**Hand-over note: laboratory customer visit**

The customer runs a chain of teaching and test laboratories and wants a small six-axis desktop arm carrying a left five-finger robot hand. It will handle the glassware and spatulas that people use now. The customer's own technicians keep the machines going and the customer pays for the repairs. They want to change a drive or a board with hand tools, and to take the hand off without opening it or the arm.

What they need:

- The hand has ten driven motions. It carries 0.7 kg with the arm stretched out level.
- The arm reaches at least 550 mm from the shoulder axis to the face where the hand begins. Every arm joint turns at 150 degrees a second or more.
- Each fingertip presses with 10 N.
- The hand takes the low 250 ml beaker, 70 mm across and 95 mm high. It should be near human size: at most 300 mm from wrist to longest fingertip, with a palm up to 115 mm wide.
- If power fails, the hand keeps its hold. The arm may sink, but the hand must come down no faster than 250 mm/s. At restart every arm joint still knows its angle.
- It stands on a strip of bench 300 by 120 mm along the rear edge. Tops are 20 to 40 mm thick and may not be drilled.
- One person carries it between benches, so at most 8 kg.
- Each bench has a 24 V supply of 10 A and a host on CAN at 1 Mbit/s. The hand gets its own lead, as it will also be used off this arm.

The rooms are heated and dry. We expect 200 sets a year. This is a premium product: function and repair come before price, but the price will be compared.

We mill, turn, cut sheet and print in our own shop. Castings, mouldings, forgings, gears, springs, plating and circuit boards come from our regular suppliers.

The designer's answer:

## What the load asks of each joint

With the arm level, the load lies 285 + 251 + 94 + 125 = 755 mm from the shoulder axis: two links, the wrist, then the palm. It alone asks for 0.7 × 9.81 × 0.755 = 5.2 N m. With links, drives and hand I estimate 24 N m at the shoulder, 12 at the elbow and 3.6 at the wrist, to be tested on weighed pieces.

The fingers set the second case. Half the beaker's girth is π × 35 = 110 mm, so a finger of 42 + 31 + 27 = 100 mm needs the palm behind it to wrap round it; its coupled curl has still to be drawn round the beaker.

## Choices that shape the machine

| Choice | Taken | Alternative, and why it loses |
|---|---|---|
| Finger drives | Linear servos in the palm, pushing each knuckle | A 12 × 26 mm gear motor at the knuckle gives 0.11 N m, a tenth of the need. Tendons from the forearm would tie the hand to this arm. |
| Large joints | Strain wave reducer, 100:1 | A 50:1 planetary on the same motor gives 0.9 × 0.37 × 50 = 16.7 N m, under 24. |
| Power failure, arm | Drivers short the motors; the shoulder needs more | Brakes would hold the arm still, but lengthen and load every drive; the brief allows slow sinking. |
| Cable past the joints | Flat coils under covers, outside loops at base and forearm roll | Passing the bus plug, which needs a 13 mm hole, through the axis takes hollow reducers and ring encoders. |

## Six drives in two sizes

Each drive is a barrel with a frameless motor, a reducer and a crossed roller bearing.

| Axis | Estimated need, N m | Drive gives, N m | Speed, °/s |
|---|---|---|---|
| Base | no weight to lift | 27.8 | 180 |
| Shoulder | 24 | 0.75 × 0.37 × 100 = 27.8 | 195 |
| Elbow | 12 | 27.8 | 180 |
| Forearm roll, wrist bend, tool roll | up to 3.6 | 0.9 × 0.1 × 50 = 4.5 | 225 |

The base uses the large drive too, because its bearing takes the shoulder's 24 N m as a tilting moment. The motors' short overload gives 41.7 N m, under the reducer's 48 N m peak. In braking the losses add, up to 0.37 × 1.5 × 100 / 0.75 = 74 N m, so the drivers must keep the current there below 5.8 A.

Three coiled spring pins on a 19 mm circle carry up to those 48 N m out of the flange: 48 / (3 × 0.0095) = 1,680 N each. On 3 mm of depth they press the cheek with 1,680 / (3 × 3) = 187 MPa.

Shoulder, elbow and wrist bend sit in forks. One cheek is bolted to the output; the other runs on a 20 × 27 × 4 bearing round a hollow journal. That bearing floats, and its cheek has wide screw holes, so the cheek settles before it is tightened.

The upper arm is a 35 × 25 × 2 tube. Its bending stress is 24,000 × 12.5 / 21,650 = 14 MPa, against a yield of at least 170, so stiffness and joints govern, not strength. The beam leans 8° behind the line between the joints, which lets the forearm fold flat on it.

## One push per finger

A curl servo gives 200 N on a shortest lever of 5.8 mm, about 1.15 N m at the knuckle. Its rod ends in a bronze swivel that slides in the yoke, so side load stays off the servo. Crossed steel links make the two outer joints follow.

Because they follow, the tip moves faster than the knuckle. With the finger straight, the middle of the tip pad travels about 165 mm per radian of knuckle: 1.15 / 0.165 = 7 N. From 30° of curl on the estimate is 12 N. The fingers stand 22 mm apart with cases 10 mm wide, so a thicker, stronger servo has some room beside the spread servos' posts; it must be laid out if short presses run too hot.

Index, ring and little finger also spread; the middle one is locked. That makes seven servos, and the thumb's three drives make ten.

## A thumb that should stay where it is put

The thumb turns and swings through worm pairs and bends by a linear servo. The worms' lead slopes are 0.5 / 7 = 0.07 and 0.8 / 9.6 = 0.08, so they hold without power only while friction stays above that, which grease can undo. Swing gives 1.1 N m, or 1.1 / 0.129 = 8.5 N sideways at the tip of the straight thumb.

## Pieces at 200 sets a year

Metal is cut from stock, since few pieces repeat enough to pay for dies. Moulds are kept for rubber and for the cheek cover, of which a set has four.

| Pieces | Material | Process and what it asks |
|---|---|---|
| Drive housings, caps, cheeks, crowns, forearm | 6061-T6 | Turned or milled, anodised; pockets with cutter radii |
| Beam tube | 6063-T6 | Sawn and drilled |
| Output flanges, palm plate, yokes, turntable | 7075-T6 | Turned or milled; small sections under high load |
| Hand shells, phalanges | 6061-T6 | Milled; inside curves a ball mill can reach |
| Coupling links | Spring steel 301 | Laser-cut flat, eyes reamed |
| Push rods | Brass C260 | Cut flat, eyes reamed |
| Worms; wheels | Stainless 420; phosphor bronze | Turned, then teeth cut |
| Pads | NBR | Moulded, bonded into recesses |
| Cheek cover | ABS | Moulded, with draft |
| Fork cover, port hood, cable clamp, bus anchor | ABS | Printed |
| Adapter sleeve | Acetal | Turned |

Motors, reducers, bearings, servos, pins, screws, sockets and G-clamps are bought.

## Power, signals and the way of the wires

One nine-wire bus runs from driver to driver: three wires for each pole, a CAN pair and a line from a cell. At 8 A each power wire carries 2.7 A, within its 3 A contact if the three share evenly, which has to be measured. The cell keeps turn counters awake, so joint angles outlast a stop. A board in the base holds the breaker, the fuse and a chopper for braking energy.

The hand's lead enters at an M8 socket in the wrist. Its controller gives each of the ten servos its own socket and resettable fuse.

## Building it and opening it again

1. Build and wire each drive.
2. Screw the base to its plate, then add shoulder, beam, forearm, fork and wrist, plugging the bus at each step.
3. Pin the fingers together and mount them, the turntable, servos and controller on the palm plate.
4. Close the shells, fit the thumb and collar, join the plug pair and slide the hand on.

Six radial M3 screws and one inner plug pair free the hand. The drivers of shoulder, elbow and wrist bend lie behind screwed covers, once the idle cheek is off. The base's is reached from below, and the tool roll's after the bend drive is unbolted. The forearm roll's comes off with its drive, once the bus is unplugged at the elbow's driver: five M2 screws have their heads on the cone, where a key reaches them beside the forearm. Driven from inside, they would lie under the reducer. The cell is reached through a 56 mm hole in the bench plate, so the arm must be unclamped.

## Verdicts

| Target | Verdict |
|---|---|
| Six axes, five fingers, ten hand drives | Met |
| 0.7 kg, arm level | To be tested: estimated 24 of 27.8 N m at the shoulder |
| Reach 550 mm | Met: 630 mm to the hand's wrist face |
| 150°/s | Rated 180 to 225; to be tested under load |
| 10 N per fingertip | Missed near straight: 7 N held; about 12 N from 30° of curl. The straight thumb gives 8.5 N sideways. In short presses the curl servo must push 10 × 0.165 / 0.0058 = 284 N, under its 350 N stall, and the swing give 1.29 N m; heat to be tested |
| Beaker 70 × 95 mm; spatulas | To be tested, also lifting a spatula off the bench |
| Hand 300 mm, palm 115 mm | Met: 263 mm and about 100 mm |
| Grip without power | To be tested with greased worms and screws; any that creeps needs a finer lead or a brake |
| Sinking under 250 mm/s | Missed on estimate: the shoulder's estimated 15°/s gives 0.2 m/s, and elbow and wrist add to it; the elbow's half load alone adds 7.5°/s × 0.47 m = 0.06 m/s. The shoulder needs a power-off brake with a hand release, which lengthens that drive and, together with the motor's short, must stay under the reducer's 48 N m. The arm must be held up while the brake is released, as the short lapses; the rest is to be tested |
| Angles kept | By the turn counters, while the cell lasts: its life has to be worked out from its capacity and their current |
| Bench strip 300 × 120 mm | The plate fits, at 250 × 100 mm; the clamps also need about 25 mm free behind the edge and 65 mm under the top, which the customer has yet to confirm |
| Tops 20 to 40 mm, undrilled | Met: clamps take 14 to 45 mm |
| 8 kg | To be weighed: about 7 kg on estimate, over my own budget of 6.15, with the shoulder's brake still to add |
| 24 V, 10 A | To be tested: estimated 7 A for the arm and 1.6 A for the hand, or 4 × 0.47 + 0.25 = 2.1 A in short presses and 0.33 × 1.29 / 1.1 = 0.39 A more if the thumb's swing presses too, which leaves barely 0.5 A for the shoulder's brake |
| CAN at 1 Mbit/s; own hand lead | Lead fitted, but its socket stays on the arm's adapter, so off this arm the hand needs a second adapter with socket, which each set must include and the model lacks. As a branch, the lead's 1.3 m is over the usual 0.3 m at 1 Mbit/s, so the hand needs its own CAN port or the host's end resistor moved into it; bus to be tested |
| Hand off without opening hand or arm | Met: six outside screws, then the plug pair |
| Repair with hand tools | Partly met: the arm drives and the boards unscrew; a curl servo's pin must be punched out; the thumb's rotation motor must be stocked with its worm bonded on, and its swing motor built into a turntable, as the bonded worm does not pass the hole there and covers the motor's screws; bonded pads are peeled off and replaced |
| Price | Not costed; quotes must be in before release |

Still open, and to be settled first:

- With the arm out over the rear edge, the clamps must hold 24 / 0.05 / 2 = 240 N each, and 48 / 0.05 / 2 = 480 N when the shoulder brakes at its reducer's peak. Hand tightening is to be tested. They are 59 mm deep, to grip at mid-plate: only 31 mm from the plate's edge that braking would ask for 770 N, and a tipping arm can hit someone.
- The knuckles are open, so a spill gets into the hinges: they need a glove or seals, and the customer must name the liquids.
- The thumb's swing wheel bears on a line, at an estimated 400 MPa; its wear needs a life test, and the pair a larger module if it fails.
- The two outside cable loops and the hand's lead can catch on things. Glassware could be swept down: the lead must be strapped along the arm with slack for each joint's travel, and both loops shortened as far as full travel allows. Neither this nor the shoulder's brake is in the model below yet; both hold up its release.

design.py (build123d, millimetres) builds the pieces and their assembly, and ends with product, the parts list, where each made piece names the folder of its shop programs. Its other words: bodies: what moves as one, the first standing still; joins: how the copies of a body hold; joints: a tree, each at 0 in the pose drawn; loops: pins that close a linkage; couples: gears, screws, belts and cables; order: each copy with the way it comes from, and how far; show: about six seconds of the product at work; stands: false if it is held, hung or bolted down; mounted: what a wall, door or bench holds; yearly: how many are made in a year; spec: the ratings, loads, sizes and flows of such a product; drives: what moves each axis; tools: tool points with their payload; harnesses: wires and cables with their ends, holds and runs, cut to length. Part 1 of 4:

FILE: design.py
"""Left five-finger linkage hand with ten drives, on a six-axis desktop arm."""

import cmath
import math
from bisect import bisect
from contextlib import contextmanager
from functools import cache
from itertools import accumulate
from types import SimpleNamespace

from build123d import *


# ---------------------------------------------------------------- pose and travel, degrees
ARM_POSE = {"base": -131, "shoulder": 7.5, "elbow": 164.7, "forearm roll": -13.5, "wrist bend": -60.7, "tool roll": -88}
ARM_TRAVEL = {"base": (-244, 64), "shoulder": (-82, 113), "elbow": (-8, 167), "forearm roll": (-100, 100), "wrist bend": (-70, 70), "tool roll": (-120, 120)}
CURL, SWING, ROTATION, BEND = 82.7, (-17, 76), (-40, 25), 30
THUMB_POSE = {"rotation": 15, "swing": 72, "bend": 22}

# ---------------------------------------------------------------- arm
BENCH_PLATE = (250, 100, 10)
BENCH_HOLE = 56  # the Power board's cell is changed through it
BENCH_T, BENCH_MOST, BENCH_TOP = 25, 45, 90  # the clamps reach under the bench, and take tops up to 45 thick
BASE_D, BASE_H, BASE_FLANGE, FLANGE_T, BASE_SCREWS = 68, 85, 80, 4, 70
BASE_RELIEF = (63, 33, 78)  # diameter, from, to
SOCKET_D, SOCKET_Z, SOCKET_FLAT, SOCKET_TAIL = 12, 11.5, 32.5, 8  # supply socket at the back of the base
POWER_D, POWER_T, POWER_SCREWS = 58.6, 1.2, [(x, y) for x in (-22, 22) for y in (-13, 13)]  # power board under the base's ledge
BASE_PORT = 90  # the bus leaves the base at the back
SHOULDER_H, UPPER_ARM, FOREARM, FOREARM_OFFSET, WRIST = 123, 285, 251, 22, 91
BEAM_LEAN, ELBOW_KINK = 8, 66  # the beam runs behind the elbow, so that the forearm folds flat on it
CHEEK_T, CROWN_FROM, CROWN_TO, BEAM_DEPTH = 5.5, 31, 46, 30
TUBE, TUBE_FROM, TUBE_TO = (35, 25, 2), 60, 220
SIDE_T, SIDE_SCREWS, SPIGOT = 3, (77, 88, 155, 166, 196, 207), 34
BOND_LINE = 0.15  # epoxy all round the plugs in the tube
CHEEK_SCREWS, DRIVE_CHEEK_SCREWS = ([(x, side * z) for x in (34.5, 42) for side in (-1, 1)] for z in (10.5, 5))
CHEEK_PINS, KEY_PIN_L, KEY_PIN_IN = [(38, -11), (38, 11)], 16, 6  # spring pins take the joints' torque into cheeks and feet
COVER_SCREWS, COVER_H, CAP_DISC = [(27, -10), (27, 10)], 7.5, (40, 1)
BEZEL = (47, 0.8)
WIRE_X, WIRE_HOLE = 38.5, 13  # passes a bus plug
IDLE_HOLE, IDLE_SEAT = 3.6, (6.2, 3.1)  # wide holes and seats of the screws let an idle cheek settle on its bearing before they are tightened
BUS_GRIP, ANCHOR_EYE, RIB_ANGLE, RIB_INSET = 4.2, (2.5, -5), -55, 4.8  # the bus coils under each idle cover, between the anchor's eye and the cover's rib
HUB_FROM, HUB_TO, FORK_R = 29, 42, 23
FORK_SCREWS, FORK_COVER_SCREWS, FORK_COVER_H = [(36, -11), (36, 11)], [(24, -13), (24, 13)], 6.6  # the cover has room for the coiled bus
FORK_PINS = [(32, -14), (32, 14)]  # spring pins take the wrist bend's torque into the hub
CONE_L, CONE_SPIGOT, FOREARM_W, FOREARM_SCREW, FOREARM_SEAM_D = 18, (22, 18), 33, 11, 1.5
CONE_FLOOR, CONE_BOLTS, CONE_PINS = 5, [(x, y) for x in (-11, 11) for y in (-11, 11)], [(-6, -13), (6, 13)]  # draw the cone onto the forearm's end and key it
CONE_SEAT = 9.5  # the roll drive's screws have their heads here, on the cone's slope, where a key reaches them
FOREARM_HOLLOW = 75
LID, LID_SCREWS = [(60, -10, 4), (112, 5, 4), (112, 27.5, 4), (60, 18.5, 4)], [(64.5, 5.5), (107.5, 15.5)]  # forearm lid
CLIP_SCREWS, CLIP_EYE = 10, 5.4
ADAPTER_T, ADAPTER_SKIRT, ADAPTER_SPIGOT, RADIAL_X = 3, 24, 23, 19
ADAPTER_BORE, ADAPTER_STEP, SLEEVE_SCREWS = 44, 42, [(0, -24), (0, 24)]
LEAD_D, LEAD_X, LEAD_SOCKET, LEAD_ELBOW = 4.4, 8.5, 10, (13, 22)  # the hand's M8 socket
CLAMP_GAP = 0.2  # cap and flange stop short of the reducer, so that their screws squeeze the rings of the crossed roller bearing


def drive_size(**s):
    """One size of joint drive. Its stations are depths below the output face."""
    s = SimpleNamespace(**s)
    s.race_end = 10
    s.gear_face = s.race_end + 1
    s.cap_end = s.gear_face - CLAMP_GAP
    s.gear_end = s.race_end + s.gear
    s.stack_from = s.gear_end + 4.5
    s.wall = s.stack_from + s.stack + 4.5
    s.pockets = s.wall - 1.5
    s.board = s.wall + 5.5
    s.vent = s.board - 1.5
    s.end = s.board + 7.5
    s.half = (s.end + s.cover + 0.5) / 2
    s.recess = s.stator + 0.5
    circle = lambda d, angles: [(d / 2 * math.cos(math.radians(a)), d / 2 * math.sin(math.radians(a))) for a in angles]
    s.ties, s.outs, s.dowels = circle(s.tie, (30, 150, 210, 330, 90, 270)), circle(s.out, range(0, 360, 60)), circle(s.out, (30, 150, 270))
    s.ring_pins, s.cone_ties, s.cone_key = circle(s.tie, (60, 180, 300, 0, 120, 240)), circle(s.tie, range(60, 360, 60)), circle(s.tie, (255,))
    return s


# Motor (torque and amps without end; overload for seconds; efficiency of the gear), reducer and bearings inside the joint barrels
LARGE = drive_size(name="Arm", od=57, bore=25, race=41, gear=17, ratio=100, efficiency=0.75, stator=43, stack=16, gap=26.5, hub=19, torque=0.37, amps=6, overload=1.5, tie=50, tie_l=30, rear=6, out=19, out_d=3, dowel=3, pilot=10, cover=4.5, foot=37, foot_t=8, foot_w=42, foot_screws=15.5, key_pin=4, foot_pins=9.5, ports=(0, -60), vents=())
SMALL = drive_size(name="Wrist", od=53, bore=20, race=36, gear=14, ratio=50, efficiency=0.9, stator=40, stack=8, gap=25.5, hub=17, torque=0.1, amps=1.4, overload=2.4, tie=46, tie_l=25, rear=4, out=14.5, out_d=2.5, dowel=2, pilot=8, cover=3.5, foot=34, foot_t=7, foot_w=36, foot_screws=12, key_pin=3, foot_pins=6.5, ports=(0,), vents=(-80, -45, 45, 80))
TIE_SEAT, DOWEL_PROUD, ROTOR_BEARING, IDLE_BEARING, JOURNAL_BORE = 3.2, 3, (8, 16, 5), (20, 27, 4), 17.6
DRIVER_D, DRIVER_T, PORT, VENT, BUS_D = 39, 1.2, (13, 6.5), (5, 2), 4.8
BAND_SEAM, PORT_HOOD = 0.6, (19, 12, 9.5)  # width of the seam round a wrist barrel; width, length and height of the hood over the roll drive's port
DRIVER_SCREWS = [(-16.4, 0), (8.2, 14.2), (8.2, -14.2)]
PHASES, PHASE_SLOT = (-13.2, -9.8), (11, 6)  # the motor's leads and their plug pass the housing's floor
HEAT_PAD, HEAT_PAD_T = (-7, 1, -16.3, -5.3), 2.5  # the bridge's transistors squeeze it to 2 against the housing's floor
PRELOAD_GAP, COVER_SPIGOT, SPIGOT_PLAY = 0.5, 1.5, 0.04  # room of the rotor's wave washer; height and play of the spigot that centres a cover in its motor housing
FLEXSPLINE = (43, 17, 24)  # pitch diameter, and where the teeth begin and end

# ---------------------------------------------------------------- hand: x to the fingers, z to the back, the thumb at -y
WRIST_D, WRIST_BORE, WRIST_L, WRIST_Y, BULKHEAD = 62, 57, 36, -6, (23.5, 27)
PALM = [(33, -36, 24, -30, 30, 2, 0), (37, -36, 24, -29.5, 29, 2, 0), (49, -43, 36, -26, 24, 2.3, 0), (63, -48.5, 46, -22.5, 23, (2.6, 3), 0),
        (85, -50, 50, -19, 25.5, (2.8, 3.8), 0), (115, -50, 50, -17, 27, (3, 4), 0), (140, -49.5, 49.5, -15, 26.5, (3.3, 4), 0), (162, -48.5, 48.5, -13.5, 24.5, (3.4, 4), 0)]
SHELL_WALL, PAD_SINK, PAD_RISE = 1.7, 0.6, 0.8
FRONT = [(140, -53), (151, -41, 12), (156, -9, 50), (147, 37, 30), (134, 53)]  # front wall, seen from the back
SEAM = [(106, -53), (130, -43, 14), (142, -8, 45), (127, 42, 30), (106, 53)]  # between back shell and knuckle hood
PALM_FRONT = [(141, -53), (147, -11, 80), (143, 20, 60), (135, 53)]
PANEL_SEAM, SEAM_DEPTH = [(51, -21.5), (61, -31), (103, -33.5), (112, -28.5)], 0.25  # beside each back pad
BACK_PAD, BACK_PAD_LEAN = [(48, -6, 8), (124, -2, 4), (104, -30, 12), (64, -28, 12)], 45
PALM_PAD = [(47, 18, 6), (95, 21, 30), (97, -41, 6), (133, -42, 8), (141, -8, 50), (128, 42, 9), (62, 41, 18)]
PLATE_T, FOOT_TO = 4, 34
FOOT_SCREWS = [(WRIST_Y + y, z) for y in (-20, 20) for z in (-10, 5)]
SHELL_BOSSES, HOOD_BOSSES, SIDE_SCREW = [(72, -42.5), (72, 42.5), (102, -44), (102, 44)], [(133, -44), (129, 44.2)], (110, 45.5, -6.5)
FINGERS = {  # knuckle x and y, way and travel of the spread, spread and curl as drawn, width of the brass tab
    "index": SimpleNamespace(x=158, y=-33, way=-1, travel=12, spread=0, curl=60, tab=5, servo_y=-22),
    "middle": SimpleNamespace(x=163, y=-11, way=0, travel=0, spread=0, curl=67, tab=8, servo_y=None),
    "ring": SimpleNamespace(x=159, y=11, way=1, travel=12, spread=0, curl=72, tab=5, servo_y=0),
    "little": SimpleNamespace(x=152, y=33, way=1, travel=20, spread=0, curl=74, tab=5, servo_y=22)}
KNUCKLE_Z, SPREAD_X, YOKE_TOP, LIP = -1, 13, 17, 3
PROXIMAL, MIDDLE, TIP, FINGER_W, SHANK_W, TIP_W, TONGUE_W, UNDERSIDE = 42, 31, 27, 16.5, 15.4, 15, 11, -3.5
LINK_T, SLOT, PLAY = 2, 2.3, 0.1
RUN, TIGHT = 0.03, 0.02  # reamed over a stock pin where it turns, and under it where it is pressed
BUSH_WALL, BUSH_L, THRUST = 0.5, 4, (10, 0.5)  # hinge bushes, and the flange of a spread bush
# Linkage pins as x + z j from their joint, with the finger straight
CRANK, ANCHOR_1, LEVER_1, ANCHOR_2, LEVER_2 = -5.6 + 6.4j, -3.3 - 5.5j, -4.8 + 2.4j, -1.8 - 3.1j, -5.9 + 7j
PUSH_ROD, SWIVEL, SWIVEL_FORK, GUIDE_D, ROD_Z, CURL_TAIL, CURL_CASE = 11, 5.5, 2.3, 6, 7.5, 74, 42
EYE_ROOM, POST_SHOULDER, YOKE_SHOULDER, LOCK_SHOULDER = LINK_T + 2 * PLAY, 5, 4, 8  # a servo's pivot screw stands in its seat with the rest of its shoulder
SPREAD_PIN, SPREAD_Z, SPREAD_TAIL, SPREAD_CASE, LOCK_X = (20.5, 5.3), 16, 68, 36, 19.6
TIP_ROWS = [(0.2, -TIP_W / 2, TIP_W / 2, -5.5, 13, (3.6, 3), 4), (9, -TIP_W / 2, TIP_W / 2, -5.5, 12.3, (3.4, 2.8), 4), (TIP, -6.7, 6.7, -1, 10, (2.8, 2.4), 5.5)]
TIP_SEAT, TIP_HOLE = [(6.5, -9), (6.5, -1, 3), (20, 2.5, 12), (30, 10.5), (30, -9)], (8.5, 6)
FINGER_PADS = {"proximal": (14, 34), "middle": (9, 25)}
TURNTABLE, TURNTABLE_D, TURNTABLE_Z, TURN_BEARING = (65, -14), 40, -19, (30, 37, 4)
SWING_Y, SWING_Z, THUMB_ROOT = -6.4, -29, (-4, 22)
# Worm pairs, which hold without power: module, the wheel's teeth and face, the worm's pitch diameter
SWING_GEAR, TURN_GEAR = SimpleNamespace(module=0.8, teeth=24, face=7, worm=9.6), SimpleNamespace(module=0.5, teeth=80, face=3, worm=7)
WORM_L, WORM_BORE, WORM_FLAT, WORM_SHAFT, WORM_BUSH, BACKLASH = 8, 3, 1.3, 16.7, (2.5, 4.5, 2.5), 0.08
SWING_RIM, SWING_GAPS = 21.2, range(-8, 3)  # the throated wheel's outside, and the gaps that the worm passes in the thumb's travel
GUARD_R, GUARD_HALF, GUARD_WALL = 11, 5.1, 1.2  # room for the wheel under the worm's cover
THUMB_SOCKET_AT, THUMB_SOCKET_D, THUMB_SOCKET_L = (11, -3.1), 7.5, 5
SWING_HUB, WORM_COVER_SCREWS, WORM_BOSS = (16, 3), [(-9.5, 9.5), (9.5, 9.5)], 14
TURN_WHEEL_Z, TURN_WHEEL_SCREWS, THUMB_WIRE = (0.3, 0.3 + TURN_GEAR.face), [(-11, 1), (11, 3), (-3, -10.5)], (10.4, -3.5)
RETAINER_SCREWS = [(u * 15.2, v * 15.2) for u in (-1, 1) for v in (-1, 1)]  # round the turntable's bearing
TURN_MOTOR_Y, TURN_MOTOR_LUGS = -4, [(7.8, 14), (7.8, 22)]
METACARPAL, THUMB_MIDDLE, THUMB_TIP, THUMB_OPEN, THUMB_W = 53, 36, 29, 65, 17
THUMB_ROWS = [(-9, -10, 10, -10.5, 10.5, 3.4, 0), (2, -12, 10, -11, 11, 3.4, 0), (13, -18.5, 11.5, -13, 13, 3.8, 0), (28, -20, 12.5, -14, 14, 4, 0), (44, -19.5, 13, -14, 14, 4, 0), (59, -18, 13, -13.5, 13.5, 4, 0)]
THUMB_TIP_ROWS = [(0.2, -8.5, 8.5, -8, 9, (3.6, 3), 0), (10, -8.5, 8.5, -8.5, 8.5, (3.4, 2.8), 0), (THUMB_TIP, -7.5, 7.5, -4, 6.5, (2.8, 2.4), 2)]
THUMB_TIP_SEAT = [(7.5, -12), (7.5, -4, 3), (21, -1, 12), (32, 7), (32, -12)]
THUMB_PAD, THUMB_MIDDLE_PAD = [(13, -24), (17, -8, 5), (42, -8, 4), (42, -24)], (12, 28)
THUMB_ANCHOR_1, THUMB_LEVER_1, THUMB_ANCHOR_2, THUMB_LEVER_2, THUMB_CRANK, THUMB_TAIL = 2.4 + 4.6j, 0.5 - 3.8j, 3 + 4j, 0.5 - 4.6j, 3.5 - 9.5j, 10 - 10j
THUMB_SCREWS, THUMB_MIDDLE_SCREW, THUMB_TIP_HOLE = [(11, -1.5), (17, 7)], (19, 4.6), (14, 0.8)
CONTROLLER, CONTROLLER_Z, CONTROLLER_T, CONTROLLER_SCREWS = [(35, -25.5), (68, -25.5), (68, 25.5), (52, 25.5), (35, 12)], 11, 1, [(41.5, -22), (56, 22)]

# ---------------------------------------------------------------- sockets on the boards
BUS_NETS = ["+24V", "GND"] * 3 + ["CANH", "CANL", "VBAT"]  # JST PHD 2x5: three contacts of 3 A for each pole
SUPPLY_NETS, LEAD_NETS, SERVO_NETS = ["VIN", "RETURN", "CANH", "CANL"], ["CANL", "CANH", "GND", "+24V"], ["VS", "GND", "DATA"]
M8_NETS = ["+24V", "CANH", "GND", "CANL"]  # pins 1 to 4 of an A-coded M8 plug
WRIST_PAIR, TAIL_TIE = (16, 0, 0), (-20, 4)  # the plug pair between hand and arm, and the bulkhead's hole for the tie of the hand's tail
PHASE_NETS, LEAD_PLUG = ["U", "U", "V", "V", "W", "W"], (43, -3)
SERVO_PLUGS = {**{key: (64.5, 7 * k - 21, False) for k, key in enumerate(("index curl", "index spread", "middle curl", "ring spread", "ring curl", "little spread", "little curl"))},
               "thumb": (64.5, -4, True), "swing": (64.5, 12, True), "rotation": (57, 10, True)}  # x, y, on the underside


# ================================================================ sculpted bodies
def cross_section(x, y0, y1, z0, z1, n, mid, slope, side):
    """The outline across X at x: y0 to y1 wide at height mid, z0 to z1 high. n: 2 an ellipse, 3 full, 6 nearly square; (above, below) if they differ. Both halves lean in from mid by slope, the draft."""
    y, half, edges = (y0 + y1) / 2, (y1 - y0) / 2, []
    for high, power in zip((z1 - mid, z0 - mid), n if isinstance(n, tuple) else (n, n)):
        if abs(high) < 1e-6:
            edges.append(Edge.make_line((x, y1, mid), (x, y0, mid)))
            continue
        lean = min(slope * abs(high), 0.6 * half)
        turns = [k * math.pi / 400 for k in range(401)]
        rise = [abs(math.sin(t)) ** (2 / power) if 0 < k < 400 else 0 for k, t in enumerate(turns)]
        fine = [Vector(x, y + (half - lean * r) * math.copysign(abs(math.cos(t)) ** (2 / power), math.cos(t)), mid + high * r) for t, r in zip(turns, rise)]
        run = [0, *accumulate((b - a).length for a, b in zip(fine, fine[1:]))]
        spots = [(bisect(run, s := run[-1] * k / 12) - 1, s) for k in range(1, 12)]
        points = [fine[0], *(fine[i] + (fine[i + 1] - fine[i]) * ((s - run[i]) / (run[i + 1] - run[i])) for i, s in spots), fine[-1]]
        ways = [Vector(0, -lean, way * high).normalized() * (run[-1] / 12) for way in (1, -1)]
        edges.append(Edge.make_spline(points, ways, parameters=list(range(13)), scale=False))
    return Wire([edges[side < 0], Edge.make_line((x, y0, mid), (x, y1, mid))] if side else edges)


def rounded(s, depth, how):
    """Rows that close the end s over depth: a "dome", a barrel about "y" or "z" (which narrows at its tip, for draft), or "flat" with an edge of that radius."""
    x, y0, y1, z0, z1, n, mid = s
    y, out = (y0 + y1) / 2, []
    for f in (0.12, 0.2, 0.3, 0.4, 0.5, 0.6, 0.7, 0.8, 0.87, 0.93, 0.97, 0.99, 1):
        fy, fz = {"dome": (f, f), "y": (1, f), "z": (f, 1 - (1 - f) ** 4 * 1.3), "flat": (1, 1)}[how]
        edge = abs(depth) * (1 - f) * (how == "flat")
        out.append((x + depth * (1 - math.sqrt(1 - f * f)), y + (y0 - y) * fy + edge, y + (y1 - y) * fy - edge, mid + (z0 - mid) * fz + edge, mid + (z1 - mid) * fz - edge, n, mid))
    return out


def even(rows):
    """Rows at even steps, on curves that pass through the given ones and never overshoot them: a loft through uneven sections bulges."""
    flat = [(*r[:5], *(r[5] if isinstance(r[5], tuple) else (r[5], r[5])), r[6]) for r in rows]
    steps = [math.hypot(b[0] - a[0], max(abs(v - u) for u, v in zip(a[1:5], b[1:5]))) for a, b in zip(flat, flat[1:])]
    rates = [[(v - u) / h for u, v in zip(a, b)] for a, b, h in zip(flat, flat[1:], steps)]
    slopes = [rates[0], *([2 * p * q / (p + q) if p * q > 0 else 0 for p, q in zip(a, b)] for a, b in zip(rates, rates[1:])), rates[-1]]
    out, count = [], min(max(round(sum(steps) / 15), 20), 40)
    for i in range(count):
        s, k = i * sum(steps) / (count - 1), 0
        while k < len(steps) - 1 and s > steps[k]:
            s, k = s - steps[k], k + 1
        t, h = s / steps[k], steps[k]
        r = [(1 + 2 * t) * (1 - t) ** 2 * a + t * (1 - t) ** 2 * h * p + t * t * (3 - 2 * t) * b + t * t * (t - 1) * h * q for a, b, p, q in zip(flat[k], flat[k + 1], slopes[k], slopes[k + 1])]
        out.append((*r[:5], (r[5], r[6]), r[7]))
    return out


def laid(rows, wall, start, end, past):
    rows = [(*r[:5], r[5] if len(r) > 5 else 2.5, r[6] if len(r) > 6 else (r[3] + r[4]) / 2) for r in rows]
    if wall:
        slope = lambda k, i: (rows[min(k + 1, len(rows) - 1)][i] - rows[max(k - 1, 0)][i]) / (rows[min(k + 1, len(rows) - 1)][0] - rows[max(k - 1, 0)][0])
        rows = [(r[0], *(r[i] + wall * math.hypot(1, slope(k, i)) * (1 if i % 2 else -1) for i in range(1, 5)), *r[5:]) for k, r in enumerate(rows)]
    for way, how in ((1, start), (-1, end)):
        first, rest = (rows[0], rows[1:]) if way > 0 else (rows[-1], rows[-2::-1])
        first = (first[0] + way * (wall if how else -past * bool(wall)), *first[1:])
        rows = ((rounded(first, way * max(how[0] - wall, 1), how[1]) if how else [first]) + rest)[::way]
    return even(rows)


def body(rows, wall=0.0, start=None, end=None, side=0, past=1.0, draft=1.5, at=Plane.XY):
    """A smooth solid along X through rows (x, y0, y1, z0, z1, n, mid); n and mid may be left off; mid = z0 (a flat bottom) is for solid bodies with square or dome ends only.
    start, end: (depth, "dome", "y", "z" or "flat") closes that end inside the first or last x, round or with an edge radius, and the next row lies further in than depth; None cuts it square and leaves it open.
    With wall: the room inside, which runs past an open end. side: 1 or -1 gives only what lies above or below mid; a room then reaches 1 past it, so that a half shell is the one less the other. at: where X, Y and Z lie."""
    rows = [(*r[:6], r[6] - side * bool(wall)) for r in laid(rows, wall, start, end, past)]
    near = [(rows[max(k - 1, 0)], rows[min(k + 1, len(rows) - 1)]) for k in range(len(rows))]
    steep = [min(math.hypot(1, max(abs(b[1] - a[1]), abs(b[2] - a[2])) / (b[0] - a[0])), 4) for a, b in near]
    return Solid.make_loft([at * cross_section(*r, math.tan(math.radians(draft)) * s, side) for r, s in zip(rows, steep)])


# ================================================================ sketches and features
X, Y, Z = Vector(1, 0, 0), Vector(0, 1, 0), Vector(0, 0, 1)
CUT, COMMON = Mode.SUBTRACT, Mode.INTERSECT
PITCH = {1.6: 0.35, 2: 0.4, 2.5: 0.45, 3: 0.5, 4: 0.7, 5: 0.8}
CLEAR = {1.6: 1.8, 2: 2.2, 2.5: 2.7, 3: 3.2, 4: 4.3, 5: 5.5}
HEAD = {1.6: 3, 2: 3.8, 2.5: 4.5, 3: 5.5, 4: 7, 5: 8.5}


def xz(pin, along=0):
    return pin.real + along, pin.imag


def outline(corners):
    """A face through the corners (u, v) or (u, v, radius)."""
    runs = []
    for before, here, after in zip([corners[-1], *corners], corners, [*corners[1:], corners[0]]):
        p = Vector(*here[:2])
        if len(here) < 3 or not here[2]:
            runs.append([p])
            continue
        a, b = (Vector(*before[:2]) - p).normalized(), (Vector(*after[:2]) - p).normalized()
        half = math.acos(a.dot(b)) / 2
        runs.append([p + a * (here[2] / math.tan(half)), p + (a + b).normalized() * (here[2] / math.sin(half) - here[2]), p + b * (here[2] / math.tan(half))])
    return joined(runs)


def wrapped(circles):
    """A face wrapped anticlockwise round circles (u, v, radius); a negative radius is a hollow."""
    normals = []
    for a, b in zip(circles, [*circles[1:], circles[0]]):
        step = complex(b[0] - a[0], b[1] - a[1])
        normals.append(cmath.phase(step) - math.acos((a[2] - b[2]) / abs(step)))
    runs = []
    for (u, v, r), start, end in zip(circles, [normals[-1], *normals], normals):
        turn = (end - start) % math.tau if r > 0 else -((start - end) % math.tau)
        runs.append([Vector(u + r * math.cos(start + turn * k), v + r * math.sin(start + turn * k)) for k in ((0, 0.5, 1) if r else (0,))])
    return joined(runs)


def joined(runs):
    edges = []
    for run, following in zip(runs, [*runs[1:], runs[0]]):
        if len(run) == 3:
            edges.append(Edge.make_three_point_arc(*run))
        if (run[-1] - following[0]).length > 1e-6:
            edges.append(Edge.make_line(run[-1], following[0]))
    return Face(Wire(edges))


def box(u0, u1, v0, v1, radius=0):
    return outline([(u0, v0, radius), (u1, v0, radius), (u1, v1, radius), (u0, v1, radius)])


def disc(d, u=0, v=0):
    return Face(Wire.make_circle(d / 2, Plane((u, v, 0))))


def kidney(radius, half_angle, width):
    """A slot along a circle, about +x."""
    at = lambda out, side, past=0: Vector(radius + out * width / 2, past * width / 2).rotate(Axis.Z, side * half_angle)
    return joined([[at(1, -1), at(1, 0), at(1, 1)], [at(1, 1), at(0, 1, 1), at(-1, 1)], [at(-1, 1), at(-1, 0), at(-1, -1)], [at(-1, -1), at(0, -1, -1), at(1, -1)]])


def on(axis, face, at):
    """The sketch on the plane across that axis: (y, z) across X, (x, z) across Y, (x, y) across Z."""
    return Pos(axis * at) * ((Plane.YZ if axis.X else Plane.XZ if axis.Y else Plane.XY) * face)


def prism(axis, face, start, end):
    return Solid.extrude(on(axis, face, start), axis * (end - start))


def slab(axis, faces, start, end, mode=Mode.ADD):
    """Extrudes one sketch or several along the axis, from start to end."""
    extrude([on(axis, face, start) for face in (faces if isinstance(faces, list) else [faces])], amount=end - start, dir=axis, mode=mode)


def flanks(faces, inner, outer=30, mode=CUT):
    """The same on both sides of y = 0."""
    slab(Y, faces, inner, outer, mode)
    slab(Y, faces, -outer, -inner, mode)


def turned(profile, mode=Mode.ADD, at=(0, 0)):
    """Revolves the corners (diameter, z) or (diameter, z, chamfer) about Z."""
    points = []
    for before, here, after in zip([profile[-1], *profile], profile, [*profile[1:], profile[0]]):
        p = Vector(here[0] / 2, 0, here[1])
        points += [p + (Vector(q[0] / 2, 0, q[1]) - p).normalized() * here[2] for q in (before, after)] if len(here) > 2 else [p]
    revolve(Face(Wire.make_polygon([p + Vector(*at) for p in points])), Axis(Vector(*at), Z), mode=mode)


def spots(way, points, face):
    """Planes at the points (u, v) of the face across that way, each looking along it."""
    place = (lambda u, v: (face, u, v)) if way.X else (lambda u, v: (u, face, v)) if way.Y else (lambda u, v: (u, v, face))
    return [Plane(place(*p), z_dir=way) for p in points]


def drilled(way, points, face, d, depth, mode=CUT):
    with Locations(*spots(way, points, face)):
        Cylinder(d / 2, depth, align=(Align.CENTER, Align.CENTER, Align.MIN), mode=mode)


def tapped(way, points, face, d, depth):
    """A blind thread, with its core hole three pitches deeper."""
    drilled(way, points, face, d, depth)
    drilled(way, points, face, d - PITCH[d], depth + 3 * PITCH[d])


def counterbored(way, points, face, d, seat, depth):
    drilled(way, points, face, HEAD[d] + 0.4, seat)
    drilled(way, points, face, CLEAR[d], depth)


def countersunk(way, points, face, d, depth):
    """For ISO 10642."""
    drilled(way, points, face, CLEAR[d], depth)
    with Locations(*spots(way, points, face)):
        Cone(1.12 * d, 0.5 * d, 0.62 * d, align=(Align.CENTER, Align.CENTER, Align.MIN), mode=CUT)


def shoulder_seats(points, face, shoulder):
    """For pivot screws from above: the shoulder takes the side load, not the thread."""
    drilled(-Z, points, face, 2.5, shoulder - EYE_ROOM)
    tapped(-Z, points, face - shoulder + EYE_ROOM, 2, 3.7)


# ================================================================ joint drives: the output face on z = 0, the motor below it
def output_flange(s):
    with BuildPart() as flange:
        turned([(s.pilot, 0, 0.3), (s.bore + 5, 0, 0.3), (s.bore + 5, -2), (s.bore + 0.01, -2), (s.bore + 0.01, CLAMP_GAP - s.race_end, 0.5), (s.pilot, CLAMP_GAP - s.race_end)])
        drilled(-Z, s.outs, 0, CLEAR[s.out_d], s.race_end)
        drilled(-Z, s.dowels, 0, s.dowel, s.race_end)
    return flange.part


def dowel_seats(s, face=0, through=None):
    """Three coiled spring pins take the torque from the reducer through the flange into the link; they give where the holes stray."""
    drilled(Z, s.dowels, face, s.dowel, through or DOWEL_PROUD + 0.5)


def foot_outline(s):
    return wrapped([(0, 0, s.od / 2), (s.foot - 2, 2 - s.foot_w / 2, 2), (s.foot - 2, s.foot_w / 2 - 2, 2)])


def foot_screws(s):
    return [(s.foot - 4, side * s.foot_screws) for side in (-1, 1)]


def foot_pins(s):
    return [(s.foot - 4, side * s.foot_pins) for side in (-1, 1)]


def bearing_cap(s, footed):
    """Clamps the crossed roller bearing's outer ring on the reducer's spigot; with a foot it stands on the link, and is pinned to the reducer."""
    with BuildPart() as cap:
        slab(Z, foot_outline(s) if footed else disc(s.od), -s.cap_end, -0.5)
        turned([(0, 0), (s.race - 5, 0), (s.race - 5, -2), (s.race - 0.01, -2), (s.race - 0.01, 0.3 - s.cap_end), (s.race + 0.59, -s.cap_end), (0, -s.cap_end)], CUT)
        counterbored(-Z, s.ties, 0, 2.5, TIE_SEAT, s.cap_end)
        if footed:
            counterbored(-Z, foot_screws(s), 0, 3, s.cap_end - 5, s.cap_end)
            drilled(-Z, foot_pins(s), 0, s.key_pin, s.cap_end)
            drilled(-Z, s.ring_pins[:3], 0, s.dowel, s.cap_end)
    return cap.part


def motor_housing(s):
    seat, floor = ROTOR_BEARING[1] - 0.01, s.wall + 2.5
    with BuildPart() as housing:
        turned([(s.stator + 0.04, -s.gear_end, 0.4), (s.od, -s.gear_end, 0.3), (s.od, -s.end, 0.3), (seat - 2.5, -s.end), (seat - 2.5, -s.wall - 1.5), (seat, -s.wall - 1.5), (seat, 3.5 - s.wall, 0.3),
                (seat + 5, 3.5 - s.wall), (seat + 5, -s.wall), (s.stator - 1.6, -s.wall), (s.stator - 1.6, 4.5 - s.wall), (s.stator + 0.04, 4.5 - s.wall)])
        turned([(0, -s.board), (s.stator, -s.board), (s.stator, 2 - s.end), (s.recess, 2 - s.end), (s.recess, 0.3 - s.end), (s.recess + 0.6, -s.end), (0, -s.end)], CUT)  # room for the driver, and recess for the cover's spigot
        with BuildSketch(Plane.XY.offset(-s.board)) as between_lugs:
            add(Rot(0, 0, 180) * disc(s.stator))
            add([Rot(0, 0, math.degrees(math.atan2(y, x))) * wrapped([(math.hypot(x, y), 0, 2.3), (s.od / 2, 0, 2.3)]) for x, y in DRIVER_SCREWS], mode=CUT)
            fillet([v for v in between_lugs.vertices() if math.hypot(v.X, v.Y) > s.stator / 2 - 0.1], 1.7)
        extrude(amount=s.board - floor, mode=CUT)
        drilled(Z, DRIVER_SCREWS, -s.board, 2, s.board - s.wall)
        (along, across), radius = PHASE_SLOT, math.hypot(*PHASES)
        slab(Z, Rot(0, 0, math.degrees(math.atan2(*PHASES[::-1]))) * box(radius - across / 2 - 0.4, radius + across / 2 - 0.4, -along / 2, along / 2, 2), -floor, -s.wall, CUT)  # phase leads
        for angle in s.vents:
            add(Rot(0, 0, angle) * prism(X, wrapped([(side * (VENT[0] - VENT[1]) / 2, -s.vent, VENT[1] / 2) for side in (-1, 1)]), s.stator / 2 - 1, s.od), mode=CUT)
        if s.vents:
            slab(Z, disc(s.od + 1) - disc(s.od - 2 * SEAM_DEPTH), -s.board - BAND_SEAM, -s.board, CUT)  # seam that sets off the driver's band
        slab(Z, box(15, s.od, -PORT[0] / 2, PORT[0] / 2), -s.end, PORT[1] - s.end, CUT)  # side port of the bus
        slab(Z, [Rot(0, 0, a) * kidney(s.tie / 2, 16, 4.3) for a in range(0, 360, 60)], -s.pockets, -s.gear_end, CUT)  # lightening
        tapped(-Z, s.ties, -s.gear_end, 2.5, s.tie_l + TIE_SEAT - s.gear_end + 1)
        tapped(Z, s.ties[:s.rear], -s.end, 2.5, 7 if s is LARGE else 6.5)
        if s is SMALL:  # screws and pin of the roll cone
            tapped(Z, s.cone_ties, -s.end, 2, 7)
            drilled(Z, s.cone_key, -s.end, s.dowel, KEY_PIN_L - KEY_PIN_IN + 0.5)
    return housing.part


def housing_spigot(s, face):
    """Stands on the face and enters the motor housing's recess. It is cut away at the bus's port."""
    outside, inside, top = s.recess - SPIGOT_PLAY, s.stator - 2, face + COVER_SPIGOT
    turned([(inside, face), (outside, face), (outside, top), (inside, top)])
    slab(Z, [Rot(0, 0, angle) * box(15, s.od, -PORT[0] / 2 - 1, PORT[0] / 2 + 1) for angle in s.ports], face, top, CUT)


def rotor_shaft(s):
    journal, front, rear = ROTOR_BEARING[0] + 0.008, s.gear_end + 3.5 + PRELOAD_GAP, s.wall - 3.5
    with BuildPart() as shaft:
        turned([(0, 7 - s.gear_end), (4.97, 7 - s.gear_end, 0.3), (4.97, 1.5 - s.gear_end), (journal, 1.5 - s.gear_end, 0.3), (journal, -front), (10, -front), (10, -s.stack_from), (s.hub - 0.03, -s.stack_from, 0.3),
                (s.hub - 0.03, 1 - rear, 0.3), (10, 1 - rear), (10, -rear), (journal, -rear), (journal, -s.wall - 2, 0.3), (6.05, -s.wall - 2), (6.05, -s.wall - 0.1), (0, -s.wall - 0.1)])
        slab(Z, box(2, 4, -3, 3), 3 - s.gear_end, 7 - s.gear_end, CUT)  # flat that drives the reducer's input, which is set with retaining compound
    return shaft.part


def foot_cover(s):
    """Closes the driver's room and carries the idle cheek on a hollow journal, along which its bearing floats. Its spigot puts the journal on the joint's axis."""
    out = s.end + s.cover
    with BuildPart() as cover:
        slab(Z, foot_outline(s), -out, -s.end)
        turned([(0, -out), (IDLE_BEARING[0] + 2, -out), (IDLE_BEARING[0] + 2, -out - 0.2), (IDLE_BEARING[0] - 0.01, -out - 0.2), (IDLE_BEARING[0] - 0.01, -out - 4.5, 0.3), (0, -out - 4.5)])
        drilled(-Z, [(0, 0)], -s.end, JOURNAL_BORE, 10)  # the bus is plugged through it
        housing_spigot(s, -s.end)
        counterbored(Z, s.ties[:s.rear], -out, 2.5, 2.5, s.cover)
        drilled(Z, foot_screws(s), -out, 3.4, s.cover)
    return cover.part


def make_arm_output_flange():
    return output_flange(LARGE)


def make_wrist_output_flange():
    return output_flange(SMALL)


def make_arm_bearing_cap():
    return bearing_cap(LARGE, False)


def make_wrist_bearing_cap():
    return bearing_cap(SMALL, False)


def make_arm_foot_cap():
    return bearing_cap(LARGE, True)


def make_wrist_foot_cap():
    return bearing_cap(SMALL, True)


def make_arm_motor_housing():
    return motor_housing(LARGE)


def make_wrist_motor_housing():
    return motor_housing(SMALL)


def make_arm_rotor_shaft():
    return rotor_shaft(LARGE)


def make_wrist_rotor_shaft():
    return rotor_shaft(SMALL)


def make_arm_foot_cover():
    return foot_cover(LARGE)


def make_wrist_foot_cover():
    return foot_cover(SMALL)


def make_driver_board():
    with BuildPart() as board:
        slab(Z, disc(DRIVER_D), 0, DRIVER_T)
        slab(Z, wrapped([(k * PHASES[0], -k * PHASES[1], PHASE_SLOT[1] / 2) for k in (1, 2)]), 0, DRIVER_T, CUT)  # the motor's leads come up here
        drilled(Z, DRIVER_SCREWS, 0, CLEAR[2], DRIVER_T)
    return board.part


def make_wrist_driver_board():
    """The same bare board, fitted for the smaller motor's current."""
    return make_driver_board()


# ================================================================ arm links
BASE_HOLES = [(x * BASE_SCREWS / 2, y * BASE_SCREWS / 2) for x in (-1, 1) for y in (-1, 1)]
LEDGE = SHOULDER_H - LARGE.foot - LARGE.end
ELBOW_IN_BEAM = Rot(0, BEAM_LEAN, 0) * Pos(UPPER_ARM, 0, 0) * Rot(0, 180 + ELBOW_KINK - BEAM_LEAN, 0)
ROLL_FACE = FOREARM - HUB_TO
FOREARM_END = ROLL_FACE - SMALL.end - CONE_L
HOOD_EYE = SMALL.od / 2 + PORT_HOOD[2] - BUS_D / 2 - 1.3


def make_bench_plate():
    length, depth, thick = BENCH_PLATE
    with BuildPart() as plate:
        slab(Z, box(-length / 2, length / 2, -depth / 2, depth / 2, 5), 0, thick)
        slab(Z, disc(BENCH_HOLE), 0, thick, CUT)
        drilled(-Z, BASE_HOLES, thick, 5, thick)
    return plate.part


def make_base():
    with BuildPart() as base:
        slab(Z, box(-BASE_FLANGE / 2, BASE_FLANGE / 2, -BASE_FLANGE / 2, BASE_FLANGE / 2, 5), 0, FLANGE_T)
        turned([(0, 0), (BASE_D, 0), (BASE_D, BASE_H, 0.5), (0, BASE_H)])
        turned([(0, 0), (60, 0), (60, LEDGE - 3), (LARGE.stator, LEDGE - 3), (LARGE.stator, LEDGE), (LARGE.od + 0.1, LEDGE), (LARGE.od + 0.1, BASE_H - 0.5), (LARGE.od + 1.1, BASE_H), (0, BASE_H)], CUT)
        slab(Z, disc(BASE_RELIEF[0]), *BASE_RELIEF[1:], CUT)
        drilled(-Z, BASE_HOLES, FLANGE_T, CLEAR[5], FLANGE_T)  # four M5 on a 70 mm square
        countersunk(Z, [(y, x) for x, y in LARGE.ties], LEDGE - 3, 2.5, 3)
        slab(Y, box(-12, 12, FLANGE_T, 2 * SOCKET_Z - 2), SOCKET_FLAT, BASE_D, CUT)
        drilled(-Y, [(0, SOCKET_Z)], SOCKET_FLAT, SOCKET_D, 5)  # M12 x 0.75 for the supply socket
        slab(Y, box(-8, 8, LEDGE, LEDGE + 8, 2.1), 26, BASE_D, CUT)  # window for the bus and its plug
        drilled(Z, POWER_SCREWS, LEDGE - 3, 2, 3)
    return base.part


def make_power_board():
    """Hangs face down under the base's ledge"""
    with BuildPart() as board:
        slab(Z, disc(POWER_D), 0, POWER_T)
        slab(Z, outline([(0, -8, 1.5), (9, -8, 1.5), (9, 8, 1.5), (0, 8, 1.5)]), 0, POWER_T, CUT)  # the base driver's plug
        slab(Z, box(-7, 7, 22, 35, 1.5), 0, POWER_T, CUT)  # the supply socket
        drilled(Z, POWER_SCREWS, 0, CLEAR[2], POWER_T)
    return board.part


def make_shoulder_saddle():
    """Stands on the base's output flange; y is the shoulder's axis."""
    s = LARGE
    near, far = s.cap_end - s.half, s.end - s.half
    with BuildPart() as saddle:
        slab(Z, box(-s.foot_w / 2, s.foot_w / 2, near, far), 0, s.foot_t)
        turned([(0, 0), (s.pilot - 0.03, 0), (s.pilot - 0.03, -2, 0.3), (0, -2)])
        counterbored(-Z, s.outs, s.foot_t, 3, 2.8, s.foot_t)
        dowel_seats(s)
        tapped(Y, [(-s.foot_screws, 4), (s.foot_screws, 4)], near, 3, 8.5)
        tapped(-Y, [(-s.foot_screws, 4), (s.foot_screws, 4)], far, 3, 8.5)
        drilled(Y, [(-s.foot_pins, 4), (s.foot_pins, 4)], near, s.key_pin, KEY_PIN_IN + 0.5)
    return saddle.part


def cheek_outline(inset=0):
    r, w = LARGE.od / 2, BEAM_DEPTH / 2
    neck = math.sqrt((r + 10.2) ** 2 - (w + 10) ** 2)
    return wrapped([(0, 0, r - inset), (neck, -w - 10, -10 - inset), (CROWN_TO - 1, 3 - w, 3 - inset), (CROWN_TO - 1, w - 3, 3 - inset), (neck, w + 10, -10 - inset)])


def fork_outline(inset=0):
    return wrapped([(0, 0, FORK_R - inset), (HUB_TO - 4, -13, 4 - inset), (HUB_TO - 4, 13, 4 - inset)])


def cheek(s, shape, screws, cover_screws, wire_x=None, pins=()):
    """One side of a fork, inner face on z = 0. The drive side is bolted to the flange; the idle side has a bearing and the cable's way."""
    with BuildPart() as plate:
        slab(Z, shape, 0, CHEEK_T)
        if cover_screws:
            drilled(-Z, cover_screws, CHEEK_T, 2.5, CHEEK_T)
        else:
            fillet(plate.faces().sort_by(Axis.Z)[-1].outer_wire().edges(), 2)
        if wire_x:
            seat = IDLE_BEARING[1] - TIGHT
            turned([(0, 0), (seat + 0.6, 0), (seat, 0.3), (seat, IDLE_BEARING[2]), (IDLE_BEARING[1] - 2, IDLE_BEARING[2]), (IDLE_BEARING[1] - 2, CHEEK_T), (0, CHEEK_T)], CUT)
            drilled(-Z, [(wire_x, 0)], CHEEK_T, WIRE_HOLE, CHEEK_T)
            drilled(-Z, screws, CHEEK_T, *IDLE_SEAT)
            drilled(-Z, screws, CHEEK_T, IDLE_HOLE, CHEEK_T)
        else:
            countersunk(-Z, screws, CHEEK_T, 3, CHEEK_T)
            drilled(Z, pins, 0, s.key_pin, CHEEK_T if cover_screws else DOWEL_PROUD + 0.5)
            turned([(0, 0), (s.pilot - 0.03, 0), (s.pilot - 0.03, -2, 0.3), (0, -2)])
            dowel_seats(s, through=cover_screws and CHEEK_T)
            if cover_screws:
                drilled(-Z, s.outs, CHEEK_T, CLEAR[s.out_d], CHEEK_T)
            else:
                countersunk(-Z, s.outs, CHEEK_T, s.out_d, CHEEK_T)
    return plate.part


def rib_place(radius):
    return Rot(0, 0, RIB_ANGLE) * Pos(radius - RIB_INSET, 0, 0)


def bus_rib(height):
    """Inside a cover; its notch clamps the bus on the cheek"""
    r = BUS_GRIP / 2
    with BuildPart() as rib:
        extrude(box(-r - 1.6, RIB_INSET - 1, -0.7, 0.7, 0.5), height, Z, taper=-1)
        slab(Y, wrapped([(-r - 0.3, 0, 0), (r + 0.3, 0, 0), (0, r, r)]), -1, 1, CUT)
    return rib.part


def cheek_cover(shape, radius, height, screws, edge, medallion):
    with BuildPart() as cover:
        extrude(shape(), height, Z, taper=1)
        chamfer(cover.edges().group_by(Axis.Z)[-1], edge)
        extrude(shape(2), height - 1.2 - 0.6 * medallion, Z, taper=1, mode=CUT)
        add(rib_place(radius) * bus_rib(height - 1))
        for at in screws:
            turned([(0, 0), (7.2, 0), (7.5, height - 1), (0, height - 1)], at=at)
            turned([(0, 0), (CLEAR[2.5], 0), (CLEAR[2.5], 2), (4.9, 2), (5.1, height), (0, height)], CUT, at)
        if medallion:
            turned([(0, height), (BEZEL[0], height), (BEZEL[0] - 2 * BEZEL[1], height + BEZEL[1]), (0, height + BEZEL[1])])
            drilled(-Z, [(0, 0)], height + BEZEL[1], CAP_DISC[0] + 0.4, BEZEL[1] + 0.6)
    return cover.part


def make_drive_cheek():
    return cheek(LARGE, cheek_outline(), DRIVE_CHEEK_SCREWS, COVER_SCREWS, pins=CHEEK_PINS)


def make_idle_cheek():
    return cheek(LARGE, cheek_outline(), CHEEK_SCREWS, COVER_SCREWS, WIRE_X)


def make_cheek_cover():
    return cheek_cover(cheek_outline, LARGE.od / 2, COVER_H, COVER_SCREWS, 2.2, True)


def make_bus_anchor():
    """Set into a drive's hollow journal, with a dab of silicone, once the bus is plugged: its eye holds the bundle, so that the plug and its crimps stay at rest"""
    plug, end, eye, (x, y) = JOURNAL_BORE - 0.4, IDLE_BEARING[2], CHEEK_T + BUS_D / 2, ANCHOR_EYE
    with BuildPart() as anchor:
        turned([(0, 0), (plug, 0, 0.5), (plug, end), (plug + 2, end + 1), (plug + 2, CHEEK_T), (0, CHEEK_T)])
        slab(Z, outline([(-12, 12), (-15, -15), (-1.5, -15), (-1.5, y - 2.5), (x - 2.5, y - 2.5, 1), (x - 2.5, 4, 2), (-6.8, 4)]), 0, CHEEK_T, CUT)  # slips over the wires
        slab(Z, box(x - 2, x + 2, y - 3.8, y + 3.8, 1.2), CHEEK_T, CHEEK_T + BUS_D + 0.2)
        slab(X, disc(BUS_GRIP, y, eye) + box(y - 1.3, y + 1.3, eye, eye + 5), x - 2, x + 2, CUT)
    return anchor.part


def make_cap_disc():
    with BuildPart() as medallion:
        slab(Z, disc(CAP_DISC[0]), 0, CAP_DISC[1])
    return medallion.part


def tube_plug(start, end):
    """The part of a crown or block that is bonded into the beam's tube, with its threads."""
    w, h = TUBE[0] / 2 - TUBE[2] - BOND_LINE, TUBE[1] / 2 - TUBE[2] - BOND_LINE
    slab(X, box(-w, w, -h, h, 2), start, end)
    screws = [(x, 0) for x in SIDE_SCREWS if start < x < end]
    tapped(-Y, screws, w, 3, 6)
    tapped(Y, screws, -w, 3, 6)
    drilled(Y, screws, -w, 3 - PITCH[3], 2 * w)


def make_shoulder_crown():
    half, beam = LARGE.half, TUBE[0] / 2 + SIDE_T
    with BuildPart() as crown:
        slab(Z, outline([(CROWN_FROM, -half), (CROWN_TO + 2, -half), (TUBE_FROM, -beam), (TUBE_FROM, beam), (CROWN_TO + 2, half), (CROWN_FROM, half)]), -BEAM_DEPTH / 2, BEAM_DEPTH / 2)
        tube_plug(TUBE_FROM, TUBE_FROM + SPIGOT)
        tapped(-Y, CHEEK_SCREWS, half, 3, 8.5)
        tapped(Y, DRIVE_CHEEK_SCREWS, -half, 3, 7.5)
        drilled(Y, CHEEK_PINS, -half, LARGE.key_pin, KEY_PIN_L - CHEEK_T + 0.5)
        slab(X, box(-23, 23, -11, 11, 5.5), CROWN_FROM, CROWN_TO + 5, CUT)
        drilled(X, [(0, 0)], CROWN_FROM, WIRE_HOLE, TUBE_FROM + SPIGOT)
        slab(X, box(-12.5, 12.5, -8, 8, 5.5), CROWN_FROM, SIDE_SCREWS[0] - 5, CUT)
        drilled(-Y, [(WIRE_X, 0)], half, WIRE_HOLE, 14)
    return crown.part


def make_elbow_crown():
    half, beam, h = LARGE.half, TUBE[0] / 2 + SIDE_T, BEAM_DEPTH / 2
    kinked = lambda x, z: tuple((ELBOW_IN_BEAM * Pos(x, 0, z)).position)[::2]
    outer, inner = kinked(CROWN_FROM, -h), kinked(CROWN_FROM, h)
    screws, wire, run = [kinked(*p) for p in CHEEK_SCREWS], kinked(WIRE_X, 0), 1 / math.tan(math.radians(ELBOW_KINK))
    with BuildPart() as crown:
        slab(Y, outline([(TUBE_TO, -h), (TUBE_TO + 24, -h, 40), inner, outer, (outer[0] + (outer[1] - h) * run, h, 10), (TUBE_TO, h)]), -half, half)
        slab(Z, outline([(TUBE_TO, -beam), (TUBE_TO + 16, -half), (UPPER_ARM, -half), (UPPER_ARM, half), (TUBE_TO + 16, half), (TUBE_TO, beam)]), -40, 40, COMMON)
        tube_plug(TUBE_TO - SPIGOT + 4, TUBE_TO)
        tapped(-Y, screws, half, 3, 8.5)
        tapped(Y, [kinked(*p) for p in DRIVE_CHEEK_SCREWS], -half, 3, 7.5)
        drilled(Y, [kinked(*p) for p in CHEEK_PINS], -half, LARGE.key_pin, KEY_PIN_L - CHEEK_T + 0.5)
        extrude(ELBOW_IN_BEAM * on(X, box(-23, 23, -11, 11, 5.5), CROWN_FROM), amount=22, dir=ELBOW_IN_BEAM.x_axis.direction, mode=CUT)
        drilled(X, [(0, 0)], TUBE_TO - SPIGOT, WIRE_HOLE, SPIGOT + 37)
        slab(Z, outline([(TUBE_TO + 3, -18, 5.5), (TUBE_TO + 17, -31, 5.5), (TUBE_TO + 27, -31, 5.5), (TUBE_TO + 27, 31, 5.5), (TUBE_TO + 17, 31, 5.5), (TUBE_TO + 3, 18, 5.5)]), -20, h - 2, CUT)  # lightening
        drilled(-Y, [wire], half, WIRE_HOLE, 14)
    return crown.part

def make_cable_block():
    with BuildPart() as block:
        tube_plug(SIDE_SCREWS[2] - 4, SIDE_SCREWS[3] + 4)
        drilled(X, [(0, 0)], SIDE_SCREWS[2] - 4, WIRE_HOLE, 20)
    return block.part


def make_beam_tube():
    w, h, wall = TUBE[0] / 2, TUBE[1] / 2, TUBE[2]
    with BuildPart() as tube:
        slab(X, box(-w, w, -h, h), TUBE_FROM, TUBE_TO)
        slab(X, box(wall - w, w - wall, wall - h, h - wall), TUBE_FROM, TUBE_TO, CUT)
        drilled(Y, [(x, 0) for x in SIDE_SCREWS], -w, 3.4, TUBE[0])
    return tube.part


def make_beam_side():
    with BuildPart() as side:
        slab(Z, box(TUBE_FROM + 0.2, TUBE_TO - 0.2, -BEAM_DEPTH / 2, BEAM_DEPTH / 2, 1), 0, SIDE_T)
        countersunk(-Z, [(x, 0) for x in SIDE_SCREWS], SIDE_T, 3, SIDE_T)
    return side.part


def forearm_seam():
    """The axis of the fine groove along the middle of the forearm's back."""
    start, end = Vector(LARGE.foot + 1, 0, LARGE.foot_w / 2), Vector(FOREARM_END, 0, FOREARM_OFFSET + FOREARM_W / 2)
    way = (end - start).normalized()
    lift = way.cross(Y) * (FOREARM_SEAM_D / 2 - SEAM_DEPTH)
    return start + lift + way * 6, end + lift + way


def on_forearm_end(points):
    """The roll cone's (x, y) as the forearm's (y, z)."""
    return [(-y, FOREARM_OFFSET + x) for x, y in points]


def make_forearm():
    s, w = LARGE, FOREARM_W / 2
    near, far, root = s.cap_end - s.half, s.end - s.half, s.foot - s.foot_t
    side_view = [(root, -s.foot_w / 2), (45, -s.foot_w / 2, 30), (FOREARM_END, FOREARM_OFFSET - w), (FOREARM_END, FOREARM_OFFSET + w), (s.foot + 1, s.foot_w / 2, 30), (root, s.foot_w / 2)]
    with BuildPart() as forearm:
        slab(Z, outline([(root, near), (s.foot + 3, near, 4), (56, -w, 12), (FOREARM_END, -w), (FOREARM_END, w), (56, w, 12), (s.foot + 3, far, 4), (root, far)]), -30, 50)
        slab(Y, outline(side_view), -40, 40, COMMON)
        fillet([e for e in forearm.edges() if e.bounding_box().size.X > 0.01], 3)
        start, end = forearm_seam()
        with Locations(Plane(start, z_dir=end - start)):
            Cylinder(FOREARM_SEAM_D / 2, (end - start).length, align=(Align.CENTER, Align.CENTER, Align.MIN), mode=CUT)
            Sphere(FOREARM_SEAM_D / 2, mode=CUT)
        tapped(Y, foot_screws(s), near, 3, 8.5)
        tapped(-Y, foot_screws(s), far, 3, 8.5)
        drilled(Y, foot_pins(s), near, s.key_pin, KEY_PIN_IN + 0.5)
        slab(X, box(-14, far + 6, -8, 10, 3.5), root, s.foot + 1, CUT)  # the bus comes from the elbow's port
        slab(X, box(-13.5, 13.5, -6.5, 17, 5.5), root, 59, CUT)
        slab(X, box(-7, 13.5, -5, 17, 5.5), root, FOREARM_HOLLOW, CUT)
        slab(Y, outline(LID), -w, 1.5 - w, CUT)
        slab(Y, outline([(69, -5.5, 5.5), (103, 4.5, 5.5), (103, 24, 5.5), (69, 18, 5.5)]), -w, w - 3, CUT)
        tapped(Y, LID_SCREWS, 1.5 - w, 2, 5)
        drilled(-X, [(0, FOREARM_OFFSET)], FOREARM_END, CONE_SPIGOT[0], CONE_SPIGOT[1] + 0.5)
        drilled(-X, [(0, FOREARM_OFFSET)], FOREARM_END, WIRE_HOLE, 42)
        tapped(-X, on_forearm_end(CONE_BOLTS), FOREARM_END, 3, 8)
        drilled(-X, on_forearm_end(CONE_PINS), FOREARM_END, SMALL.key_pin, KEY_PIN_L - CONE_FLOOR + 0.5)
        for side in (-1, 1):
            counterbored(Y * -side, [(FOREARM_END - FOREARM_SCREW, FOREARM_OFFSET)], side * w, 3, 3, 7)
    return forearm.part


def make_forearm_lid():
    with BuildPart() as lid:
        with BuildSketch():
            add(outline(LID))
            offset(amount=-0.25)
        extrude(amount=1.5)
        drilled(Z, LID_SCREWS, 0, 2.4, 1.5)
    return lid.part


def make_roll_cone():
    """Closes the roll drive (z = 0). Its spigot centres it in the forearm, and it is bolted and pinned to that from inside."""
    s, (spigot, reach), floor = SMALL, CONE_SPIGOT, CONE_FLOOR - CONE_L
    with BuildPart() as cone:
        turned([(s.stator - 2, 0), (s.od, 0, 0.3), (s.od, -7), (FOREARM_W + 7, -CONE_L), (spigot - 0.03, -CONE_L), (spigot - 0.03, -CONE_L - reach, 0.6), (WIRE_HOLE, -CONE_L - reach), (WIRE_HOLE, floor), (s.stator - 2, floor)])
        housing_spigot(s, 0)
        counterbored(Z, s.cone_ties, -CONE_L, 2, CONE_L - CONE_SEAT, CONE_L)
        drilled(-Z, s.cone_key, 0, s.dowel, KEY_PIN_IN)
        drilled(-Z, CONE_BOLTS, floor, CLEAR[3], CONE_FLOOR)
        drilled(-Z, CONE_PINS, floor, s.key_pin, CONE_FLOOR)
        drilled(Y, [(0, -CONE_L - FOREARM_SCREW)], -spigot / 2, 3, spigot)
    return cone.part


def make_fork_hub():
    """On the roll drive's flange (z = 0); y is the wrist's axis, x its front."""
    s, thick = SMALL, HUB_TO - HUB_FROM
    screws = [(u, HUB_TO - x) for x, u in FORK_SCREWS]
    with BuildPart() as hub:
        slab(Z, outline([(-17, -s.half), (17, -s.half), (24, -20, 4), (24, 20, 4), (17, s.half), (-17, s.half), (-24, 20, 4), (-24, -20, 4)]), 0, thick)
        turned([(0, 0), (s.pilot - 0.03, 0), (s.pilot - 0.03, -2, 0.3), (0, -2)])
        drilled(-Z, [(0, 0)], thick, 21, thick - CHEEK_T)
        drilled(Z, s.outs, 0, CLEAR[s.out_d], thick)
        dowel_seats(s, through=CHEEK_T)
        tapped(Y, screws, -s.half, 3, 7.5)
        tapped(-Y, screws, s.half, 3, 8.5)
        drilled(Y, [(u, HUB_TO - x) for x, u in FORK_PINS], -s.half, s.key_pin, KEY_PIN_L - DOWEL_PROUD)
        slab(Z, outline([(-4, 32), (4, 32), (4, 19, 4), (19, 4, 4), (28, 4), (28, -4), (-4, -4, 4)]), thick - 5, thick, CUT)  # way of the bus
        tapped(-X, [(-CLIP_SCREWS, 4.5), (CLIP_SCREWS, 4.5)], 24, 2.5, 6)
    return hub.part


def make_cable_clamp():
    with BuildPart() as clamp:
        slab(X, outline([(-18, 0), (18, 0), (14, 5, 3), (6.5, 5, 2), (3.6, 10.4, 3), (-3.6, 10.4, 3), (-6.5, 5, 2), (-14, 5, 3)]), -4, 4)
        slab(X, disc(BUS_D - 0.1, 0, CLIP_EYE) + box(-1.6, 1.6, -1, CLIP_EYE), -4, 4, CUT)  # squeezes the bus in its braid
        counterbored(-Z, [(0, -CLIP_SCREWS), (0, CLIP_SCREWS)], 5, 2.5, 2, 5)
    return clamp.part


def make_port_hood():
    """Covers the roll drive's port and turns the bus toward the fork; z = 0 is the barrel's rear end."""
    (width, length, height), r = PORT_HOOD, SMALL.od / 2
    with BuildPart() as hood:
        slab(Z, outline([(r - 3, -width / 2), (r + height, 2 - width / 2, 4), (r + height, width / 2 - 2, 4), (r - 3, width / 2)]), -1.5, length - 1.5)
        slab(Z, disc(SMALL.od), -2, length, CUT)
        slab(Z, box(0, r + 2.7, -PORT[0] / 2 - 0.4, PORT[0] / 2 + 0.4, 1), -0.2, PORT[1] + 0.2, CUT)  # the grommet
        slab(Z, wrapped([(0, 0, BUS_D / 2 + 0.3), (HOOD_EYE, 0, BUS_D / 2 + 0.3)]), -0.2, PORT[1] + 0.2, CUT)
        slab(Z, disc(BUS_D - 0.1, HOOD_EYE) + box(0, HOOD_EYE, -1.6, 1.6), PORT[1], length, CUT)  # squeezes the bus in its braid
    return hood.part


def make_fork_drive_cheek():
    return cheek(SMALL, fork_outline(), FORK_SCREWS, None, pins=FORK_PINS)


def make_fork_idle_cheek():
    return cheek(SMALL, fork_outline(), FORK_SCREWS, FORK_COVER_SCREWS, HUB_FROM + 1)


def make_fork_cover():
    return cheek_cover(fork_outline, FORK_R, FORK_COVER_H, FORK_COVER_SCREWS, 1.6, False)
